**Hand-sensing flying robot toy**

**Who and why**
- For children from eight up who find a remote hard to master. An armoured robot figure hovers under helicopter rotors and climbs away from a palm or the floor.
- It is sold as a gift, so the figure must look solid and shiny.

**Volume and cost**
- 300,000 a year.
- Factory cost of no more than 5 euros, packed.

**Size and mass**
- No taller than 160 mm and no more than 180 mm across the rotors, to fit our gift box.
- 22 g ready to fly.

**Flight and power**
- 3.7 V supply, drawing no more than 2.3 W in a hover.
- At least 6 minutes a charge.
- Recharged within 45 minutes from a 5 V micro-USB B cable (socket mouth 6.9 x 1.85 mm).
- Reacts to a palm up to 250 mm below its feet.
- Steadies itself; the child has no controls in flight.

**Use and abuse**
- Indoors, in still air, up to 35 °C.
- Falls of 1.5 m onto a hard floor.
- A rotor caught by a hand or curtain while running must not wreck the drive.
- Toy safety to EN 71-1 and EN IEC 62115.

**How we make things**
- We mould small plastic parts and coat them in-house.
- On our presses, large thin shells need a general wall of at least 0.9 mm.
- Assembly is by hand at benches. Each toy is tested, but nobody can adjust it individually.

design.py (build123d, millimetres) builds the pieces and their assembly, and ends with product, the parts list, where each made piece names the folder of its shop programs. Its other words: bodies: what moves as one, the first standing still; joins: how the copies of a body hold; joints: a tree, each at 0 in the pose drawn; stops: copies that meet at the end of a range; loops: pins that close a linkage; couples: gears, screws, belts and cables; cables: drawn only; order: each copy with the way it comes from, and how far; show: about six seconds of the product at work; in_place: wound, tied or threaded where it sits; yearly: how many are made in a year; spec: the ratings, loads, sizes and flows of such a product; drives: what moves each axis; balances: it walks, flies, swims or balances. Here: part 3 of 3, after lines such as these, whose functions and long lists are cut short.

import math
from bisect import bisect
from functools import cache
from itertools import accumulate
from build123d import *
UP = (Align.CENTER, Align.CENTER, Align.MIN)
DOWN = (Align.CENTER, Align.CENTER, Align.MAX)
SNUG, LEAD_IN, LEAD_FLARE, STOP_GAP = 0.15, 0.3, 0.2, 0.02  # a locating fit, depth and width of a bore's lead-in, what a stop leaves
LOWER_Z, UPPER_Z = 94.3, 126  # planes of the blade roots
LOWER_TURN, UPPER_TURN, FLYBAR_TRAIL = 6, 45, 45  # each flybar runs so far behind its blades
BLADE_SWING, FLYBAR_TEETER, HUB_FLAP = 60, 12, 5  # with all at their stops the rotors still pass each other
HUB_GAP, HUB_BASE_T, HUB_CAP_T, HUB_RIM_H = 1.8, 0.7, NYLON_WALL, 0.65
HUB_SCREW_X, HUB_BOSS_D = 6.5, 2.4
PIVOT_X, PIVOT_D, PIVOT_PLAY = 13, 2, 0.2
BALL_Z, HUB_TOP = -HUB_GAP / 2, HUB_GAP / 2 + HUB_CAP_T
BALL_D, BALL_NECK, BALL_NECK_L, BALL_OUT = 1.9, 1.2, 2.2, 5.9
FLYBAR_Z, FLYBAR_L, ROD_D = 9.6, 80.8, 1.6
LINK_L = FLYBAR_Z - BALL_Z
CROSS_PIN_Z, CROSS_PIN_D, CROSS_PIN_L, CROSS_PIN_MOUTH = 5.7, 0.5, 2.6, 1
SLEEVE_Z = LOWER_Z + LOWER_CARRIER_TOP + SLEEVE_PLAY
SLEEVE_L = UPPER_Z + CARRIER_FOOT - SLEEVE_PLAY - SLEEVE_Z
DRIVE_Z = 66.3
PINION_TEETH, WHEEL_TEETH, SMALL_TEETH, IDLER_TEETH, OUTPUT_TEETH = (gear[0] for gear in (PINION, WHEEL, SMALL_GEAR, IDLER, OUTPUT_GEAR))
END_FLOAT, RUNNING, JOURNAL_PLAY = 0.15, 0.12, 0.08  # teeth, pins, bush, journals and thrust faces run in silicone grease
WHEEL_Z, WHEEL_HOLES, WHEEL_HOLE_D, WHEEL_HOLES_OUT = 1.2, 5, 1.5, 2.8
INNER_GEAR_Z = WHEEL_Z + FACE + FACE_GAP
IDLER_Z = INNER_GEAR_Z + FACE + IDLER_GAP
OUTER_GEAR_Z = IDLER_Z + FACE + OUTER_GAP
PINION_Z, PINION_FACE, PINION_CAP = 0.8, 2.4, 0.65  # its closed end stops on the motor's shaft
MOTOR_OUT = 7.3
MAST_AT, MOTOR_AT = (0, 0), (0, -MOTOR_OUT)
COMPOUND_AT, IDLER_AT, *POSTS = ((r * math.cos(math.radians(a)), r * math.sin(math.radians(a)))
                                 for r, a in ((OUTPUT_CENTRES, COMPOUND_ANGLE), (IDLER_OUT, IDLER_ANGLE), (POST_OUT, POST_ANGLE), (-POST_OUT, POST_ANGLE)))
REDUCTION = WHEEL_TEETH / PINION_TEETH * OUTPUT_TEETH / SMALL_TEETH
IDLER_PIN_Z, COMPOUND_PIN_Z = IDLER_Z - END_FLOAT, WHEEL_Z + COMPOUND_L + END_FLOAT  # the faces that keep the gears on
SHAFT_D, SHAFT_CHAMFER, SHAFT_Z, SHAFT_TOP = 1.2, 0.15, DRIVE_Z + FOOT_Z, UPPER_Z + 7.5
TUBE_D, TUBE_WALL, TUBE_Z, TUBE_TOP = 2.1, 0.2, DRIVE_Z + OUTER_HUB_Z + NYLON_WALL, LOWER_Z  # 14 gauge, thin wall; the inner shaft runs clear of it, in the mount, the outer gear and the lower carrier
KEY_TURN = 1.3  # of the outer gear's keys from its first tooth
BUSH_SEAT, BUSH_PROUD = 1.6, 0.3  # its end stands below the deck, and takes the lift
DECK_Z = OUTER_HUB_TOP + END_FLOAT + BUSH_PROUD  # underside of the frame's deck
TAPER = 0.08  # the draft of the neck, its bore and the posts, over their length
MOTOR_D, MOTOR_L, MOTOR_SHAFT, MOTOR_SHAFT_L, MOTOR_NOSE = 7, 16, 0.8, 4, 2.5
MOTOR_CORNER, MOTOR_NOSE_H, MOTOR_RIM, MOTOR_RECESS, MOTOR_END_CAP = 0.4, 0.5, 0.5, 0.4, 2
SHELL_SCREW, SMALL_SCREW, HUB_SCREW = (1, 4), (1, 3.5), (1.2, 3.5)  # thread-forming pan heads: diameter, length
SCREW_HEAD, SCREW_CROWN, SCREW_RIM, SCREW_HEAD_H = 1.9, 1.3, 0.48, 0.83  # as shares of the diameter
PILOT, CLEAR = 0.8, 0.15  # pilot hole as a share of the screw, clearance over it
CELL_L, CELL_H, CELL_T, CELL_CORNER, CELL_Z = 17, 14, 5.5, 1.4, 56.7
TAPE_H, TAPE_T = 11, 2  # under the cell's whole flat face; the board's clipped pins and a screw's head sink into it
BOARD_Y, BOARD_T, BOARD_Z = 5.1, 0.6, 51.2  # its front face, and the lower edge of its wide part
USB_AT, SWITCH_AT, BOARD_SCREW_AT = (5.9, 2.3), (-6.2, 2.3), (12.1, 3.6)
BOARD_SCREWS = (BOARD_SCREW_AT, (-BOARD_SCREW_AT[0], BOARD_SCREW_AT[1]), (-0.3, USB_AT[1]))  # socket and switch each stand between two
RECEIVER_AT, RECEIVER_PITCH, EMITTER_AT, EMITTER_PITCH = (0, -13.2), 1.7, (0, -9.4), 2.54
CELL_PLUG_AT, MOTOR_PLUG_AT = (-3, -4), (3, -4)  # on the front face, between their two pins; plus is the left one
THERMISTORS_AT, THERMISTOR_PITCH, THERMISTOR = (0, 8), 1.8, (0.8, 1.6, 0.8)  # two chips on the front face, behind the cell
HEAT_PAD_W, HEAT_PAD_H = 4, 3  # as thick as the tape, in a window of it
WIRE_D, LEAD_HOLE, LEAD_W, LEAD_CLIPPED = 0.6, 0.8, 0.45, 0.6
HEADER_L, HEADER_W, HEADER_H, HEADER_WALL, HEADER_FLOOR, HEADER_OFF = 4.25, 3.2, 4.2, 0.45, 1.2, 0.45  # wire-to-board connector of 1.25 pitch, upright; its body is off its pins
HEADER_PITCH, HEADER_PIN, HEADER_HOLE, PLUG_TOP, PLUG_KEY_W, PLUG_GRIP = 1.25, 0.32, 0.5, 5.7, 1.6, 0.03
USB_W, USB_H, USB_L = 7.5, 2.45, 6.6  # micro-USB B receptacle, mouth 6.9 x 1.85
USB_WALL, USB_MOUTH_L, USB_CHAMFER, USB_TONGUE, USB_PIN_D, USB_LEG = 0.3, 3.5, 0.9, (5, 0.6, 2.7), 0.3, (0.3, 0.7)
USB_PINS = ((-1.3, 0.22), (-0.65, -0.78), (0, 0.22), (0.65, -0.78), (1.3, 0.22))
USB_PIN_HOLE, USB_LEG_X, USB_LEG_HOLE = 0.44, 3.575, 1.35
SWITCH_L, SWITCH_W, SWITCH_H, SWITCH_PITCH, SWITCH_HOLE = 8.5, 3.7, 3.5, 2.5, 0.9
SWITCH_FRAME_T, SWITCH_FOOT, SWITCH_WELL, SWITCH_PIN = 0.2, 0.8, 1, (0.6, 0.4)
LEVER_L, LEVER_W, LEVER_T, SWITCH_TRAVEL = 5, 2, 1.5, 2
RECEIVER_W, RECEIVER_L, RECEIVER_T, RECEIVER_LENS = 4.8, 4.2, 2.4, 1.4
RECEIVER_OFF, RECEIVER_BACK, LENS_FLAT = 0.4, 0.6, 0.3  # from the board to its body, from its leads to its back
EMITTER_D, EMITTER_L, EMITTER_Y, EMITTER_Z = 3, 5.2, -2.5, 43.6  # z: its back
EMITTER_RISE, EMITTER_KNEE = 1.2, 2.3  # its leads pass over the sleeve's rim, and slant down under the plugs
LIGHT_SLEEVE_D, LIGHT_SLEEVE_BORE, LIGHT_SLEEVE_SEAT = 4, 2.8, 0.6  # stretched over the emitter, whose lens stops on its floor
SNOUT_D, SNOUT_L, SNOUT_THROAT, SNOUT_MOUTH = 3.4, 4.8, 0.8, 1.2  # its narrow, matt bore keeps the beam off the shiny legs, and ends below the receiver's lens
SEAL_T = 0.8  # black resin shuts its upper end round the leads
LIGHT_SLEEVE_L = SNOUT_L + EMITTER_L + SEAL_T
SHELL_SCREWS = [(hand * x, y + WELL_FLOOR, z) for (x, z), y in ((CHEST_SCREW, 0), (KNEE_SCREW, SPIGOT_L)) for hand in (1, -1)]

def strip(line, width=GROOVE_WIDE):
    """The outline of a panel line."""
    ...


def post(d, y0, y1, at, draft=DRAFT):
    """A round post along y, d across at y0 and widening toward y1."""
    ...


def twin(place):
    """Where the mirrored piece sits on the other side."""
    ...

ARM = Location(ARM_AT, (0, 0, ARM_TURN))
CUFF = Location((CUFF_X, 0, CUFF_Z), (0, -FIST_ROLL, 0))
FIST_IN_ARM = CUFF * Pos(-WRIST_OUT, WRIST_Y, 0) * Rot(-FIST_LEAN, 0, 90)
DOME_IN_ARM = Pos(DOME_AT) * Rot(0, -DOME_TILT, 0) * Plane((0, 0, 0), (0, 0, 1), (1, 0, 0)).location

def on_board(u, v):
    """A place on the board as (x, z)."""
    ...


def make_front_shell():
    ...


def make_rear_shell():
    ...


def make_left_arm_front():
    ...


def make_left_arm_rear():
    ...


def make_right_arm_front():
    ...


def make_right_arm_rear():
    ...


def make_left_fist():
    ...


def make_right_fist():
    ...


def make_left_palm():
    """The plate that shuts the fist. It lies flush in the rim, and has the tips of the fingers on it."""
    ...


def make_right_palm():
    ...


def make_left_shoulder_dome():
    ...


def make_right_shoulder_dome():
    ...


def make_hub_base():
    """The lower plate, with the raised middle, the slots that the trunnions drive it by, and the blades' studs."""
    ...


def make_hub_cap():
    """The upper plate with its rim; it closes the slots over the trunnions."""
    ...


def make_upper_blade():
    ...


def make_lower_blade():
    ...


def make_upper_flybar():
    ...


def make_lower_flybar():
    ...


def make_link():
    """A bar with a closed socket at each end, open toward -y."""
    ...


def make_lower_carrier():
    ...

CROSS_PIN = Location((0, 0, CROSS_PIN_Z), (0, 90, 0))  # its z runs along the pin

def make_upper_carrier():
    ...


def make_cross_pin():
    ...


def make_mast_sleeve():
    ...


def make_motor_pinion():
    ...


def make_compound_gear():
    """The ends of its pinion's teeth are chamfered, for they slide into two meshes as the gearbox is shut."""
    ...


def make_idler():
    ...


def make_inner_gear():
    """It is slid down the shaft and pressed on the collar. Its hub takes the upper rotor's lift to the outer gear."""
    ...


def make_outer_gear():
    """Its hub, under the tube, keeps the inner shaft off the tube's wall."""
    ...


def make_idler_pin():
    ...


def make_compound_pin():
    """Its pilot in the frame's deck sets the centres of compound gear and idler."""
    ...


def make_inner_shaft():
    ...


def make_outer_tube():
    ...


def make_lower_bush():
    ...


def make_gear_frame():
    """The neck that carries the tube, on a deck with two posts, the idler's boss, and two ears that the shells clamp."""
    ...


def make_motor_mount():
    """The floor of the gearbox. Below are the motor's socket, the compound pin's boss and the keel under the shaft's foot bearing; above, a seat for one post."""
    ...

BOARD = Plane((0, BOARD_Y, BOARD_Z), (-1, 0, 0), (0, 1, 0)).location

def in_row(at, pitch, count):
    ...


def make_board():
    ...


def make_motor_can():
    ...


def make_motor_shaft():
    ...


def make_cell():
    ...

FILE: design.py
def make_foam_tape():
    d, (x, z) = SMALL_SCREW[0], on_board(*BOARD_SCREWS[-1])
    with BuildPart() as tape:
        Box(CELL_L, TAPE_T, TAPE_H)
        add(post(SCREW_HEAD * d + CLEAR, TAPE_T / 2 - SCREW_HEAD_H * d - STOP_GAP, TAPE_T / 2, (x, z - CELL_Z), 0), mode=Mode.SUBTRACT)  # the screw's dent
        with Locations((0, 0, BOARD_Z + THERMISTORS_AT[1] - CELL_Z)):
            Box(HEAT_PAD_W + CLEAR, 2 * TAPE_T, HEAT_PAD_H + CLEAR, mode=Mode.SUBTRACT)  # the heat pad's window
    return tape.part


def make_thermistor():
    with BuildPart() as chip:
        Box(*THERMISTOR, align=UP)
    return chip.part


def make_heat_pad():
    """It brings the cell's warmth to both thermistors, which sink into it."""
    width, height, thick = THERMISTOR
    with BuildPart() as block:
        Box(HEAT_PAD_W, HEAT_PAD_H, TAPE_T, align=UP)
        with GridLocations(THERMISTOR_PITCH, 0, 2, 1):
            Box(width + CLEAR, height + CLEAR, thick, align=UP, mode=Mode.SUBTRACT)
    return block.part


def plug_section(grip=0.0):
    """The plug's body, with the key that lets it in one way round only."""
    with BuildSketch() as section:
        with Locations((0, -HEADER_OFF)):
            Rectangle(HEADER_L - 2 * HEADER_WALL + grip, HEADER_W - 2 * HEADER_WALL)
            Rectangle(PLUG_KEY_W, HEADER_W / 2, align=(Align.CENTER, Align.MAX))
    return section.sketch


def make_lead_socket():
    with BuildPart() as socket:
        with Locations((0, -HEADER_OFF)):
            Box(HEADER_L, HEADER_W, HEADER_H, align=UP)
        with BuildSketch(Plane.XY.offset(HEADER_FLOOR)):
            add(plug_section())
        extrude(amount=HEADER_H, mode=Mode.SUBTRACT)
        with GridLocations(HEADER_PITCH, 0, 2, 1):
            Box(HEADER_PIN, HEADER_PIN, BOARD_T + LEAD_CLIPPED, align=DOWN)
    return socket.part


def make_lead_plug():
    with BuildPart() as plug:
        with BuildSketch(Plane.XY.offset(HEADER_FLOOR)):
            add(plug_section(PLUG_GRIP))
        extrude(amount=PLUG_TOP - HEADER_FLOOR)
        with Locations((0, -HEADER_OFF, PLUG_TOP)):
            Box(HEADER_L, HEADER_W - 2 * HEADER_WALL, 2 * HEADER_WALL, align=DOWN)  # the ledge that it is pulled by
    return plug.part


def make_switch_body():
    with BuildPart() as switch:
        Box(SWITCH_L - 2 * SWITCH_FRAME_T, SWITCH_W - 2 * SWITCH_FRAME_T, SWITCH_H, align=UP)
        with Locations((0, 0, SWITCH_H)):
            Box(SWITCH_L, SWITCH_W, SWITCH_H - SWITCH_FOOT, align=DOWN)  # the steel frame
            Box(LEVER_W + SWITCH_TRAVEL + 2 * STOP_GAP, LEVER_T + 2 * END_FLOAT, 2 * SWITCH_WELL, mode=Mode.SUBTRACT)
        with GridLocations(SWITCH_PITCH, 0, 3, 1):
            Box(*SWITCH_PIN, BOARD_T + LEAD_CLIPPED, align=DOWN)
    return switch.part


def make_switch_lever():
    with BuildPart() as lever:
        with Locations((-SWITCH_TRAVEL / 2, 0, SWITCH_H + LEVER_L)):
            Box(LEVER_W, LEVER_T, LEVER_L + SWITCH_WELL - END_FLOAT / 2, align=DOWN)
    return lever.part


def make_usb_socket():
    """Micro-USB B receptacle, upright on the board."""
    with BuildPart() as socket:
        for wall, z, mode in ((0, 0, Mode.ADD), (USB_WALL, USB_L - USB_MOUTH_L, Mode.SUBTRACT)):
            with BuildSketch(Plane.XY.offset(z)):
                Rectangle(USB_W - 2 * wall, USB_H - 2 * wall)
                chamfer(vertices().group_by(Axis.Y)[0], USB_CHAMFER - wall / 2)
            extrude(amount=USB_L - z, mode=mode)
        with Locations((0, USB_WALL, USB_L - USB_MOUTH_L)):
            Box(*USB_TONGUE, align=UP)  # the contact tongue
        with Locations(*USB_PINS):
            Cylinder(USB_PIN_D / 2, BOARD_T + LEAD_CLIPPED, align=DOWN)
        with GridLocations(2 * USB_LEG_X, 0, 2, 1):
            Box(*USB_LEG, BOARD_T + LEAD_CLIPPED, align=DOWN)
    return socket.part


def make_receiver():
    """It lies face down, its leads along +y."""
    with BuildPart() as receiver:
        with Locations((0, -RECEIVER_OFF, RECEIVER_BACK)):
            Box(RECEIVER_W, RECEIVER_L, RECEIVER_T, align=(Align.CENTER, Align.MAX, Align.MAX))
        with Locations((0, -RECEIVER_OFF - RECEIVER_L / 2, RECEIVER_BACK - RECEIVER_T)):
            Cylinder(RECEIVER_LENS, RECEIVER_LENS, align=DOWN)
        fillet(receiver.edges().group_by(Axis.Z)[0], RECEIVER_LENS - LENS_FLAT)
        with Locations((0, -RECEIVER_OFF, 0)), GridLocations(RECEIVER_PITCH, 0, 3, 1):
            Box(LEAD_W, RECEIVER_OFF + BOARD_T + LEAD_CLIPPED / 2, LEAD_W, align=(Align.CENTER, Align.MIN, Align.CENTER))
    return receiver.part


def make_emitter():
    """A 3 mm LED without a flange that points down, its leads bent to the board."""
    holes, run = BOARD_Z + EMITTER_AT[1] - EMITTER_Z, BOARD_Y + BOARD_T + LEAD_CLIPPED - EMITTER_Y
    lead = ((0, 0), (0, EMITTER_RISE), (EMITTER_KNEE, EMITTER_RISE), (EMITTER_KNEE + EMITTER_RISE - holes, holes), (run, holes))
    with BuildPart() as led:
        Cylinder(EMITTER_D / 2, EMITTER_L, align=DOWN)
        fillet(led.edges().group_by(Axis.Z)[0], EMITTER_D / 2 - LENS_FLAT)
        with BuildSketch(*(Plane.YZ.offset(hand * EMITTER_PITCH / 2) for hand in (1, -1))):
            Polygon(*strip(lead, LEAD_W), align=None)
        extrude(amount=LEAD_W / 2, both=True)
    return led.part

def make_light_sleeve():
    """A cup for the emitter, over a snout that lets out only the middle of its beam."""
    r, pocket = LIGHT_SLEEVE_D / 2, LIGHT_SLEEVE_BORE / 2
    with BuildPart() as sleeve:
        with BuildSketch(Plane.XZ):
            Polygon((SNOUT_MOUTH / 2, 0), (SNOUT_D / 2, 0), (r, SNOUT_L), (r + TAPER, LIGHT_SLEEVE_L), (pocket, LIGHT_SLEEVE_L), (pocket, SNOUT_L + LIGHT_SLEEVE_SEAT),
                    (pocket - LIGHT_SLEEVE_SEAT, SNOUT_L), (SNOUT_THROAT / 2, SNOUT_L), align=None)
        revolve(axis=Axis.Z)
    return sleeve.part


def make_light_seal():
    with BuildPart() as seal:
        Cylinder(LIGHT_SLEEVE_BORE / 2, SEAL_T, align=UP)
        with GridLocations(EMITTER_PITCH, 0, 2, 1):
            Box(LEAD_W, LEAD_W, SEAL_T, align=UP, mode=Mode.SUBTRACT)
    return seal.part


def screw(d, length):
    """A thread-forming pan head screw with a cross recess."""
    with BuildPart() as piece:
        with BuildSketch(Plane.XZ):
            Polygon((0, -length), (d / 10, -length), (d / 2, PILOT * d - length), (d / 2, 0), (SCREW_HEAD * d / 2, 0), (SCREW_HEAD * d / 2, SCREW_RIM * d),
                    (SCREW_CROWN * d / 2, SCREW_HEAD_H * d), (0, SCREW_HEAD_H * d), align=None)
        revolve(axis=Axis.Z)
        with Locations((0, 0, SCREW_HEAD_H * d)), PolarLocations(0, 2, angular_range=180):
            Box(d, d / 4, d, mode=Mode.SUBTRACT)
    return piece.part


def make_shell_screw():
    return screw(*SHELL_SCREW)


def make_small_screw():
    return screw(*SMALL_SCREW)


def make_hub_screw():
    return screw(*HUB_SCREW)


# ---------------------------------------------------------------- where everything sits
def meshed(at, count, turn, other_at, other_count):
    """How far a gear is turned so that its teeth lie in the gaps of the one at at."""
    way = math.degrees(math.atan2(other_at[1] - at[1], other_at[0] - at[0]))
    return way + 180 - (180 - count * (way - turn)) / other_count


def in_drive(at, z, turn=0.0):
    return Location((*at, DRIVE_Z + z), (0, 0, turn))


COMPOUND_TURN = meshed(MAST_AT, OUTPUT_TEETH, UPPER_TURN + 90 - FLYBAR_TRAIL, COMPOUND_AT, SMALL_TEETH)
IDLER_TURN = meshed(COMPOUND_AT, SMALL_TEETH, COMPOUND_TURN, IDLER_AT, IDLER_TEETH)
HUBS = {"lower": Location((0, 0, LOWER_Z), (0, 0, LOWER_TURN)), "upper": Location((0, 0, UPPER_Z), (0, 0, UPPER_TURN))}
FLYBARS = {name: hub * Location((0, 0, FLYBAR_Z), (0, 0, -hand * FLYBAR_TRAIL)) for (name, hub), hand in zip(HUBS.items(), (-1, 1))}
CARRIERS = {name: hub * Rot(0, 0, 90 - hand * FLYBAR_TRAIL) for (name, hub), hand in zip(HUBS.items(), (-1, 1))}
BLADES = {name: [hub * Rot(0, 0, turn) * Pos(PIVOT_X, 0, 0) for turn in (0, 180)] for name, hub in HUBS.items()}
LINKS = {name: [hub * Rot(0, 0, turn) * Pos(0, BALL_OUT, BALL_Z) for turn in (0, 180)] for name, hub in HUBS.items()}
HUB_SCREWS = [hub * Location((x, 0, BALL_Z - HUB_BASE_T), (180, 0, 0)) for hub in HUBS.values() for x in (HUB_SCREW_X, -HUB_SCREW_X)]
SMALL_SCREWS = [place * Rot(180, 0, 0) for place in (*(in_drive(at, 0) for at in POSTS), *(BOARD * Pos(*at) for at in BOARD_SCREWS))]
PLUGS = [BOARD * Pos(*at) * Rot(0, 180, 0) for at in (CELL_PLUG_AT, MOTOR_PLUG_AT)]
THERMISTORS = [BOARD * Pos(*at) * Rot(0, 180, 0) for at in in_row(THERMISTORS_AT, THERMISTOR_PITCH, 2)]
FIST, DOME = ARM * FIST_IN_ARM, ARM * DOME_IN_ARM
SWITCH, USB = (BOARD * Pos(*at, BOARD_T) for at in (SWITCH_AT, USB_AT))
EMITTER = Pos(0, EMITTER_Y, EMITTER_Z)
CELL_Y = BOARD_Y - TAPE_T - CELL_T / 2

if __name__ == "__main__":
    hub_base, hub_cap, link = make_hub_base(), make_hub_cap(), make_link()
    lower_blade, upper_blade = make_lower_blade(), make_upper_blade()
    shell_screw, small_screw, hub_screw = make_shell_screw(), make_small_screw(), make_hub_screw()
    lead_socket, lead_plug, thermistor = make_lead_socket(), make_lead_plug(), make_thermistor()
    assembly = Compound(children=[
        Location() * make_rear_shell(),  # Rear shell-1
        Location() * make_front_shell(),  # Front shell-1
        ARM * make_left_arm_front(),  # Left arm front-1
        ARM * make_left_arm_rear(),  # Left arm rear-1
        twin(ARM) * make_right_arm_front(),  # Right arm front-1
        twin(ARM) * make_right_arm_rear(),  # Right arm rear-1
        FIST * make_left_fist(),  # Left fist-1
        twin(FIST) * make_right_fist(),  # Right fist-1
        FIST * make_left_palm(),  # Left palm-1
        twin(FIST) * make_right_palm(),  # Right palm-1
        DOME * make_left_shoulder_dome(),  # Left shoulder dome-1
        twin(DOME) * make_right_shoulder_dome(),  # Right shoulder dome-1
        *[Location(at, (-90, 0, 0)) * shell_screw for at in SHELL_SCREWS],  # Shell screw
        in_drive(MAST_AT, 0) * make_gear_frame(),  # Gear frame-1
        in_drive(MAST_AT, 0) * make_motor_mount(),  # Motor mount-1
        *[place * small_screw for place in SMALL_SCREWS],  # Small screw
        in_drive(MAST_AT, DECK_Z - BUSH_PROUD) * make_lower_bush(),  # Lower bush-1
        in_drive(MOTOR_AT, 0) * make_motor_can(),  # Motor can-1
        in_drive(MOTOR_AT, 0) * make_motor_shaft(),  # Motor shaft-1
        in_drive(MOTOR_AT, PINION_Z, meshed(COMPOUND_AT, WHEEL_TEETH, COMPOUND_TURN, MOTOR_AT, PINION_TEETH)) * make_motor_pinion(),  # Motor pinion-1
        in_drive(COMPOUND_AT, WHEEL_Z, COMPOUND_TURN) * make_compound_gear(),  # Compound gear-1
        in_drive(IDLER_AT, IDLER_Z, IDLER_TURN) * make_idler(),  # Idler-1
        in_drive(COMPOUND_AT, COMPOUND_PIN_Z) * make_compound_pin(),  # Compound pin-1
        in_drive(IDLER_AT, IDLER_PIN_Z) * Rot(180, 0, 0) * make_idler_pin(),  # Idler pin-1
        CARRIERS["upper"] * Pos(0, 0, DRIVE_Z + INNER_GEAR_Z - UPPER_Z) * make_inner_gear(),  # Inner gear-1
        CARRIERS["lower"] * Location((0, 0, DRIVE_Z + OUTER_GEAR_Z - LOWER_Z), (0, 0, -KEY_TURN)) * make_outer_gear(),  # Outer gear-1
        CARRIERS["upper"] * Pos(0, 0, SHAFT_Z - UPPER_Z) * make_inner_shaft(),  # Inner shaft-1
        CARRIERS["lower"] * Pos(0, 0, TUBE_Z - LOWER_Z) * make_outer_tube(),  # Outer tube-1
        Pos(0, 0, SLEEVE_Z) * make_mast_sleeve(),  # Mast sleeve-1
        CARRIERS["lower"] * make_lower_carrier(),  # Lower carrier-1
        CARRIERS["upper"] * make_upper_carrier(),  # Upper carrier-1
        CARRIERS["upper"] * CROSS_PIN * make_cross_pin(),  # Cross pin-1
        *[hub * hub_base for hub in HUBS.values()],  # Hub base
        *[hub * hub_cap for hub in HUBS.values()],  # Hub cap
        *[place * hub_screw for place in HUB_SCREWS],  # Hub screw
        *[place * lower_blade for place in BLADES["lower"]],  # Lower blade
        *[place * upper_blade for place in BLADES["upper"]],  # Upper blade
        FLYBARS["lower"] * make_lower_flybar(),  # Lower flybar-1
        FLYBARS["upper"] * make_upper_flybar(),  # Upper flybar-1
        *[place * link for places in LINKS.values() for place in places],  # Link
        BOARD * make_board(),  # Board-1
        SWITCH * make_switch_body(),  # Switch body-1
        SWITCH * make_switch_lever(),  # Switch lever-1
        USB * make_usb_socket(),  # USB socket-1
        Pos(0, BOARD_Y, BOARD_Z + RECEIVER_AT[1]) * make_receiver(),  # IR receiver-1
        EMITTER * make_emitter(),  # IR emitter-1
        EMITTER * Pos(0, 0, SEAL_T - LIGHT_SLEEVE_L) * make_light_sleeve(),  # Light sleeve-1
        EMITTER * make_light_seal(),  # Light seal-1
        *[place * lead_socket for place in PLUGS],  # Lead socket
        *[place * lead_plug for place in PLUGS],  # Lead plug
        *[place * thermistor for place in THERMISTORS],  # Thermistor
        BOARD * Pos(*THERMISTORS_AT) * Rot(0, 180, 0) * make_heat_pad(),  # Heat pad-1
        Pos(0, BOARD_Y - TAPE_T / 2, CELL_Z) * make_foam_tape(),  # Foam tape-1
        Pos(0, CELL_Y, CELL_Z) * make_cell(),  # Cell-1
    ])


# ---------------------------------------------------------------- the product
def point(place, *at):
    return list((place * Pos(*at)).position)


def way(place, *direction):
    return list((place * Pos(*direction)).position - place.position)


def made(material, finish, *names):
    return {name: {"folder": name.lower().replace(" ", "_"), "material": material, "finish": finish} for name in names}


def put(copies, direction=None, travel=0):
    return {"put": [copies] if isinstance(copies, str) else copies, **({"from": direction, "travel": travel} if direction else {})}


ABOVE, BELOW, BEFORE, BEHIND = [0, 0, 1], [0, 0, -1], [0, -1, 0], [0, 1, 0]
RED, BLACK = "#d0141c paint", "#1c1c1e plastic"
MOTOR = "coreless motor 7 x 16, shaft 0.8 x 4, 3.7 V, 50000 rpm, 1.2 ohm, anticlockwise (CCW) seen from the shaft with plus on its white lead"
MOTOR_HOVER, MOTOR_CLIMB, MOTOR_RPM, GEAR_EFFICIENCY = 0.00043, 0.00058, 31000, 0.85  # N m; rpm in a climb; the gears greased
CAUGHT_ROTOR = 0.0153  # N m at a rotor that is held while the motor runs, which stalls at 0.0015
SLIDE_SWITCH = "miniature slide switch SPDT 0.5 A with clipped pins, body 8.5 x 3.7, travel 2, lever 5"
ROTORS = [(name, name.capitalize(), k) for k, name in enumerate(HUBS)]
ARMS = (("Left", ARM, DOME, ARM * CUFF), ("Right", twin(ARM), twin(DOME), twin(ARM * CUFF)))


def rotor_bodies(name, title, k):
    return {f"{name} hub": [f"Hub base-{k + 1}", f"Hub cap-{k + 1}", f"Hub screw-{2 * k + 1}", f"Hub screw-{2 * k + 2}"], f"{name} flybar": [f"{title} flybar-1"],
            **{f"{name} blade {n}": [f"{title} blade-{n}"] for n in (1, 2)}, **{f"{name} link {n}": [f"Link-{2 * k + n}"] for n in (1, 2)}}


def rotor_joints(name, title, k):
    return [{"name": f"{name} flybar", "type": "hinge", "on": f"{name} rotor", "moves": f"{name} flybar", "at": point(FLYBARS[name], 0, 0, 0), "axis": way(FLYBARS[name], 0, 1, 0),
             "range": [-FLYBAR_TEETER, FLYBAR_TEETER], "holds_by": "load"},
            # The hub hangs on its two links, which feather it, and is driven by the trunnions. It flaps about the links' balls as far as the trunnions' slots allow
            {"name": f"{name} hub", "type": "ball", "on": f"{name} rotor", "moves": f"{name} hub", "at": point(HUBS[name], 0, 0, BALL_Z), "axis": way(HUBS[name], 0, 1, 0),
             "range": {"turn": [-HUB_FLAP, HUB_FLAP]}, "holds_by": "load"},
            *({"name": f"{name} blade {n}", "type": "hinge", "on": f"{name} hub", "moves": f"{name} blade {n}", "at": point(place, 0, 0, 0), "axis": ABOVE,
               "range": [-BLADE_SWING, BLADE_SWING], "holds_by": "load"} for n, place in enumerate(BLADES[name], 1)),
            *({"name": f"{name} link {n}", "type": "ball", "on": f"{name} flybar", "moves": f"{name} link {n}", "at": point(place, 0, 0, LINK_L), "axis": ABOVE}
              for n, place in enumerate(LINKS[name], 1))]


def rotor_steps(name, title, k):
    return {"group": f"{name} rotor", "steps": [
        put(f"Hub base-{k + 1}"), put(f"{title} carrier-1", ABOVE, 8), put([f"{title} blade-1", f"{title} blade-2"], ABOVE, 8), put(f"Hub cap-{k + 1}", ABOVE, 15),
        put([f"Hub screw-{2 * k + 1}", f"Hub screw-{2 * k + 2}"], BELOW, 6), put(f"{title} flybar-1", ABOVE, 6),
        *(put(f"Link-{2 * k + n}", way(place, 0, 1, 0), 3) for n, place in enumerate(LINKS[name], 1))]}


def hand_steps(hand, place):
    return {"group": f"{hand} hand", "steps": [put(f"{hand} fist-1"), put(f"{hand} palm-1", way(place, 0, 1, 0), 3)]}


def arm_steps(hand, place, dome_place, cuff):
    """The rear half shuts the fist in."""
    return {"group": f"{hand} arm", "steps": [put(f"{hand} arm front-1"), put(f"@{hand} hand", way(cuff, 0, 0, -1), 14), put(f"{hand} arm rear-1", way(place, 0, 1, 0), 5),
                                              put(f"{hand} shoulder dome-1", way(dome_place, 0, 0, 1), 12)]}


def spindle(name, at):
    return {"name": name, "type": "hinge", "on": "figure", "moves": name, "at": [*at, DRIVE_Z + WHEEL_Z], "axis": ABOVE}


def blades_lag(angle):
    """The blades fall behind as the rotors start, and are flung straight as they gather speed."""
    return {f"{name} blade {n}": -hand * angle for name, hand in zip(HUBS, (-1, 1)) for n in (1, 2)}


def wire(colour, plug, pole, *through):
    """A lead from its part, through its slack, into one pole of its plug."""
    end = (point(plug, pole * HEADER_PITCH / 2, 0, PLUG_TOP), BEHIND)
    return {"d": WIRE_D, "finish": f"{colour} plastic", "through": [["figure", list(at), list(direction)] for at, direction in (*through, end)]}


product = {
    "name": "Hand-sensing flying robot figure",
    "yearly": 300000,
    "pieces": {
        **made("ABS", RED, "Rear shell", "Front shell", "Left arm front", "Left arm rear", "Right arm front", "Right arm rear"),
        **made("ABS", "chrome", "Left shoulder dome", "Right shoulder dome"),
        **made("PP", BLACK, "Left fist", "Right fist", "Left palm", "Right palm", "Lower flybar", "Upper flybar", "Mast sleeve"),
        **made("PP", "#e00c1e plastic", "Lower blade", "Upper blade"),
        # Acetal runs on nylon in every mesh, and in the hubs' slots
        **made("PA6", BLACK, "Gear frame", "Hub base", "Hub cap", "Link"),
        **made("acetal (POM)", BLACK, "Motor mount", "Lower carrier", "Upper carrier", "Lower bush"),
        **made("PA6 GF30", "white plastic", "Compound gear"),  # 30% glass, for a caught rotor
        **made("PA6", "white plastic", "Outer gear"),
        **made("acetal (POM)", "white plastic", "Motor pinion", "Idler", "Inner gear"),
        **made("stainless steel 304", "stainless steel", "Idler pin", "Compound pin", "Inner shaft"),  # hard-drawn wire of that grade
        **made("stainless steel 304", "blackened steel", "Outer tube"),  # hard drawn too
        **made("FR4", "green", "Board"),
        **made("TPE", "black rubber", "Light sleeve"),
        "Shell screw": {"bought": "TAPPING {}x{}".format(*SHELL_SCREW)},
        "Hub screw": {"bought": "TAPPING {}x{}".format(*HUB_SCREW), "finish": "blackened steel"},
        "Small screw": {"bought": "TAPPING {}x{}".format(*SMALL_SCREW), "finish": "blackened steel"},
        "Cross pin": {"bought": f"stainless dowel pin {CROSS_PIN_D} x {CROSS_PIN_L}", "material": "stainless steel", "finish": "blackened steel", "grams": 0.004},
        "Motor can": {"bought": MOTOR, "material": "steel, nickel plated", "finish": "nickel", "grams": 2.57},
        "Motor shaft": {"bought": MOTOR, "material": "stainless steel", "finish": "steel", "grams": 0.08},
        "Switch body": {"bought": SLIDE_SWITCH, "material": "zinc steel", "finish": "zinc steel", "grams": 0.24},
        "Switch lever": {"bought": SLIDE_SWITCH, "material": "pom", "finish": "black plastic", "grams": 0.04},
        "USB socket": {"bought": "micro-USB B receptacle, upright, 5 V 1.8 A", "material": "stainless steel", "finish": "nickel", "grams": 0.25},
        "IR receiver": {"bought": "miniature infrared receiver module 38 kHz, body 4.8 x 4.2 x 2.4, 2.7 to 5.5 V, three leads", "material": "epoxy", "finish": "black plastic", "grams": 0.12},
        "IR emitter": {"bought": "infrared LED 3 mm without flange, 940 nm, half angle 10 degrees, 1.3 V 20 mA", "material": "epoxy", "finish": "clear", "grams": 0.08},
        "Light seal": {"bought": "black potting epoxy", "material": "epoxy", "finish": "black plastic", "grams": 0.006},
        "Lead socket": {"bought": "wire-to-board header, 1.25 pitch, 2 ways, upright, keyed", "material": "nylon", "finish": "ivory plastic", "grams": 0.06},
        "Lead plug": {"bought": "crimp plug, 1.25 pitch, 2 ways, keyed", "material": "nylon", "finish": "white plastic", "grams": 0.035},
        "Foam tape": {"bought": "double-sided foam tape 2 mm", "material": "foam", "finish": "white foam", "grams": 0.04},
        "Thermistor": {"bought": "chip thermistor NTC 10 k, 1.6 x 0.8 x 0.8", "material": "ceramic", "finish": "black plastic", "grams": 0.005},
        "Heat pad": {"bought": "soft heat-conducting silicone pad 2 mm, tacky", "material": "silicone", "finish": "grey rubber", "grams": 0.06},
        "Cell": {"bought": "lithium polymer pouch cell 551417, 3.7 V, 75 mAh, 20 C, with protection board and leads", "material": "foil pouch, lithium polymer",
                 "finish": "silver foil", "grams": 2.1},
    },
    "bodies": {
        "figure": ["Rear shell-1", "Front shell-1"],
        "motor": ["Motor shaft-1", "Motor pinion-1"], "compound gear": ["Compound gear-1"], "idler": ["Idler-1"], "switch": ["Switch lever-1"],
        "lower rotor": ["Outer tube-1", "Outer gear-1", "Lower carrier-1"],
        "upper rotor": ["Inner shaft-1", "Inner gear-1", "Upper carrier-1", "Cross pin-1"], "sleeve": ["Mast sleeve-1"],
        **{k: v for rotor in ROTORS for k, v in rotor_bodies(*rotor).items()},
    },
    "joins": [
        # Solvent cement, on faces that are masked from the coat
        *([f"{hand} {a}-1", f"{hand} {b}-1", "glue"] for hand, *_ in ARMS for a, b in (("arm front", "arm rear"), ("shoulder dome", "arm front"))),
        *([f"{hand} arm front-1", "Rear shell-1", "glue"] for hand, *_ in ARMS),
        *([f"{hand} palm-1", f"{hand} fist-1", "weld"] for hand, *_ in ARMS),  # ultrasonic
        ["Lower bush-1", "Gear frame-1", "press"],  # plain, to its shoulder; the outer gear's hub keeps it there
        ["Idler pin-1", "Gear frame-1", "press"], ["Compound pin-1", "Motor mount-1", "press"],  # knurled
        # These are keyed, and pressed to a shoulder. A caught rotor puts 25 MPa on the square's pocket, and 40 on the tube's keys if the press gave no help
        ["Inner gear-1", "Inner shaft-1", "press"], ["Outer gear-1", "Outer tube-1", "press"], ["Lower carrier-1", "Outer tube-1", "press"],
        ["Cross pin-1", "Upper carrier-1", "press"],
        ["Motor pinion-1", "Motor shaft-1", "press"],  # plain; warm and relaxed it holds four times the motor's stall
        ["Motor can-1", "Motor mount-1", "press"],  # plain; heat and damp take 0.05 of its 0.08, and the front shell stands behind its end
        ["Light sleeve-1", "IR emitter-1", "press"],  # stretched on
        ["Lower flybar-1", "Lower carrier-1", "snap"], ["Upper flybar-1", "Upper carrier-1", "snap"],
        ["Foam tape-1", "Board-1", "glue"], ["Heat pad-1", "Board-1", "glue"], ["Cell-1", "Foam tape-1", "glue"], ["Light seal-1", "IR emitter-1", "glue"],  # by their own adhesive
        *([f"Lead plug-{n}", f"Lead socket-{n}", "press"] for n in (1, 2)),
        *([part, "Board-1", "solder"] for part in ("Switch body-1", "USB socket-1", "IR receiver-1", "IR emitter-1", "Lead socket-1", "Lead socket-2",
                                                    "Thermistor-1", "Thermistor-2")),
    ],
    "joints": [
        spindle("upper rotor", MAST_AT), spindle("lower rotor", MAST_AT), spindle("compound gear", COMPOUND_AT), spindle("idler", IDLER_AT), spindle("motor", MOTOR_AT),
        {"name": "sleeve", "type": "hinge", "on": "upper rotor", "moves": "sleeve", "at": [*MAST_AT, SLEEVE_Z + SLEEVE_L / 2], "axis": ABOVE},  # it idles on the shaft, between the carriers
        *(joint for rotor in ROTORS for joint in rotor_joints(*rotor)),
        {"name": "switch", "type": "slide", "on": "figure", "moves": "switch", "at": point(SWITCH, 0, 0, SWITCH_H), "axis": way(SWITCH, 1, 0, 0), "range": [0, SWITCH_TRAVEL]},
    ],
    "stops": [
        *({"joint": f"{name} flybar", "at": at, "between": [f"{title} flybar-1", f"{title} carrier-1"]} for name, title, k in ROTORS for at in (-FLYBAR_TEETER, FLYBAR_TEETER)),
        *({"joint": f"{name} hub.turn", "at": at, "between": [f"Hub base-{k + 1}", f"{title} carrier-1"]} for name, title, k in ROTORS for at in (-HUB_FLAP, HUB_FLAP)),
        *({"joint": f"{name} blade {n}", "at": at, "between": [f"{title} blade-{n}", f"Hub base-{k + 1}"]} for name, title, k in ROTORS for n in (1, 2) for at in (-BLADE_SWING, BLADE_SWING)),
        *({"joint": "switch", "at": at, "between": ["Switch lever-1", "Switch body-1"]} for at in (0, SWITCH_TRAVEL)),
    ],
    "loops": [{"between": [f"{name} link {n}", f"{name} hub"], "at": point(place, 0, 0, 0), "axis": ABOVE, "type": "ball"} for name in HUBS for n, place in enumerate(LINKS[name], 1)],
    "couples": [
        {"follows": "compound gear", "drive": "upper rotor", "ratio": -OUTPUT_TEETH / SMALL_TEETH, "between": ["Compound gear-1", "Inner gear-1"]},
        {"follows": "motor", "drive": "compound gear", "ratio": -WHEEL_TEETH / PINION_TEETH, "between": ["Motor pinion-1", "Compound gear-1"]},
        {"follows": "idler", "drive": "compound gear", "ratio": -SMALL_TEETH / IDLER_TEETH, "between": ["Idler-1", "Compound gear-1"]},
        {"follows": "lower rotor", "drive": "idler", "ratio": -IDLER_TEETH / OUTPUT_TEETH, "between": ["Outer gear-1", "Idler-1"]},
    ],
    # One motor turns both rotors, and these are the torques of both together. It hovers at 2,230 rpm; at 2,600 the thrust is 1.3 times its weight
    "drives": [{"joint": "upper rotor", "by": ["Motor can-1", "Motor shaft-1"], "rated": MOTOR_HOVER * REDUCTION * GEAR_EFFICIENCY, "peak": MOTOR_CLIMB * REDUCTION * GEAR_EFFICIENCY,
                "speed": MOTOR_RPM * 6 / REDUCTION}],
    "balances": True,  # it flies
    # Rails. BAT: the cell, 3.7 V, 1.5 A, by the red and black wires and their plug to BT1; charged at 150 mA by U2 from VBUS, 5 V at the USB socket J1.
    # VCC: BAT through the slide switch SW1, 45 mA, for the controller U1, the four lamps and the sensor.
    # Motor: BAT by the white wire of the plug at J3, back by the black one through Q1 (5.7 A) and the shunt R12, with D1 across it: 0.7 A in a hover, 0.9 in a climb, 2 to 2.3 stalled.
    # With the switch off, R2 holds Q1 shut. U1 reads the shunt through R11 and C5: a climb gives 45 mV and a stall 100 or more, each times the duty, and over 70 it stops the motor.
    # An empty cell stops U1 by its brown-out detector, and is cut off by its own protection board.
    # Thermistors: RT1 on the temperature input of U2 holds off charging, for U1 is off with the switch; U1 reads RT2, and lands the toy. Both act 5 degrees short of the cell's rating.
    # Sensor: the emitter D2 on an output of U1 and the receiver U3 on an input, both soldered into the board. There is no brake, encoder or fan.
    "cables": [
        *(wire(colour, PLUGS[0], pole, ((CELL_L / 2, CELL_Y, CELL_Z - 2 - pole), (1, 0, 0)), ((CELL_L / 2 + 3, CELL_Y - 3, CELL_Z - 3.6 - pole), (0, -1, -0.7)),
               ((6.5, -5.2 + pole / 2, CELL_Z - 7 - pole / 4), (-1, 0, -0.4))) for colour, pole in (("red", 1), ("black", -1))),
        *(wire(colour, PLUGS[1], pole, ((pole * 0.8 - 1, 1.4 - MOTOR_OUT, DRIVE_Z - MOTOR_L + MOTOR_RECESS), BELOW), ((pole * 0.7 - 2, -4.6, 47), (-0.4, 1, -0.6)))
          for colour, pole in (("white", 1), ("black", -1))),
    ],
    "order": [
        {"group": "electronics", "steps": [put("Board-1"), put(["Thermistor-1", "Thermistor-2"], BEFORE, 4), put(["Switch body-1", "Switch lever-1"], BEHIND, 4), put("USB socket-1", BEHIND, 4), put("IR receiver-1", BEFORE, 4),
                                           put("IR emitter-1", BEFORE, 4), put("Light sleeve-1", BELOW, 8), put("Light seal-1") | {"in_place": "poured"},
                                           put(["Lead socket-1", "Lead socket-2"], BEFORE, 4)]},
        {"group": "tube", "steps": [put("Outer tube-1"), put("Outer gear-1", BELOW, 4)]},
        {"group": "shaft", "steps": [put("Inner shaft-1"), put("Inner gear-1", ABOVE, 68)]},
        {"group": "motor", "steps": [put(["Motor can-1", "Motor shaft-1"]), put("Motor pinion-1", ABOVE, 6)]},
        {"group": "mount", "steps": [put("Motor mount-1"), put("@motor", BELOW, 15), put("Compound gear-1", ABOVE, 6), put("Compound pin-1", ABOVE, 10)]},
        *(rotor_steps(*rotor) for rotor in ROTORS),
        # The lower rotor is pressed on while an anvil can still reach the outer gear's hub. The gears are greased before the mount shuts them in
        {"group": "drive", "steps": [put("Gear frame-1"), put("Lower bush-1", BELOW, 12), put("Idler-1", BELOW, 10), put("Idler pin-1", BELOW, 12),
                                     put("@tube", BELOW, 35), put("@lower rotor", ABOVE, 10), put("@shaft", BELOW, 72), put("@mount", BELOW, 12),
                                     put(["Small screw-1", "Small screw-2"], BELOW, 5)]},
        hand_steps("Left", FIST), hand_steps("Right", twin(FIST)), *(arm_steps(*limb) for limb in ARMS),
        put("Rear shell-1"), put("@electronics", BEFORE, 20), put([f"Small screw-{n}" for n in (3, 4, 5)], BEFORE, 10), put("Foam tape-1", BEFORE, 10), put("Heat pad-1", BEFORE, 10), put("Cell-1", BEFORE, 10),
        put("@drive", BEFORE, 10), put(["Lead plug-1", "Lead plug-2"], BEFORE, 4),
        put("@Left arm", BEFORE, 20), put("@Right arm", BEFORE, 20), put("Front shell-1", BEFORE, 20), put([f"Shell screw-{n}" for n in (1, 2, 3, 4)], BEHIND, 12),
        put("Mast sleeve-1", ABOVE, 30), put("@upper rotor", ABOVE, 15), put("Cross pin-1", way(CARRIERS["upper"] * CROSS_PIN, 0, 0, 1), 5),
    ],
    "show": [
        {"move": {"switch": SWITCH_TRAVEL}, "seconds": 0.4}, {"light": True, "seconds": 0.4},
        {"move": {"upper rotor": 120, **blades_lag(BLADE_SWING / 2)}, "seconds": 0.8},
        {"move": {"upper rotor": 540, "upper flybar": 10, "lower flybar": -10, **blades_lag(0)}, "seconds": 1.2, "steady": True},
        {"move": {"upper rotor": 1260, "upper flybar": -10, "lower flybar": 10, "upper hub.turn": 3, "lower hub.turn": 3}, "seconds": 1.2, "steady": True},
        {"move": {"upper rotor": 2880, "upper flybar": 0, "lower flybar": 0, "upper hub.turn": 0, "lower hub.turn": 0}, "seconds": 2, "steady": True},
    ],
    "spec": {"size": [None, None, 145], "grams": 22,
             "volts": 3.7, "watts": 2.3, "run_hours": 0.1,
             "loads": [{"joint": "upper rotor", "newton_metres": CAUGHT_ROTOR}]},
}
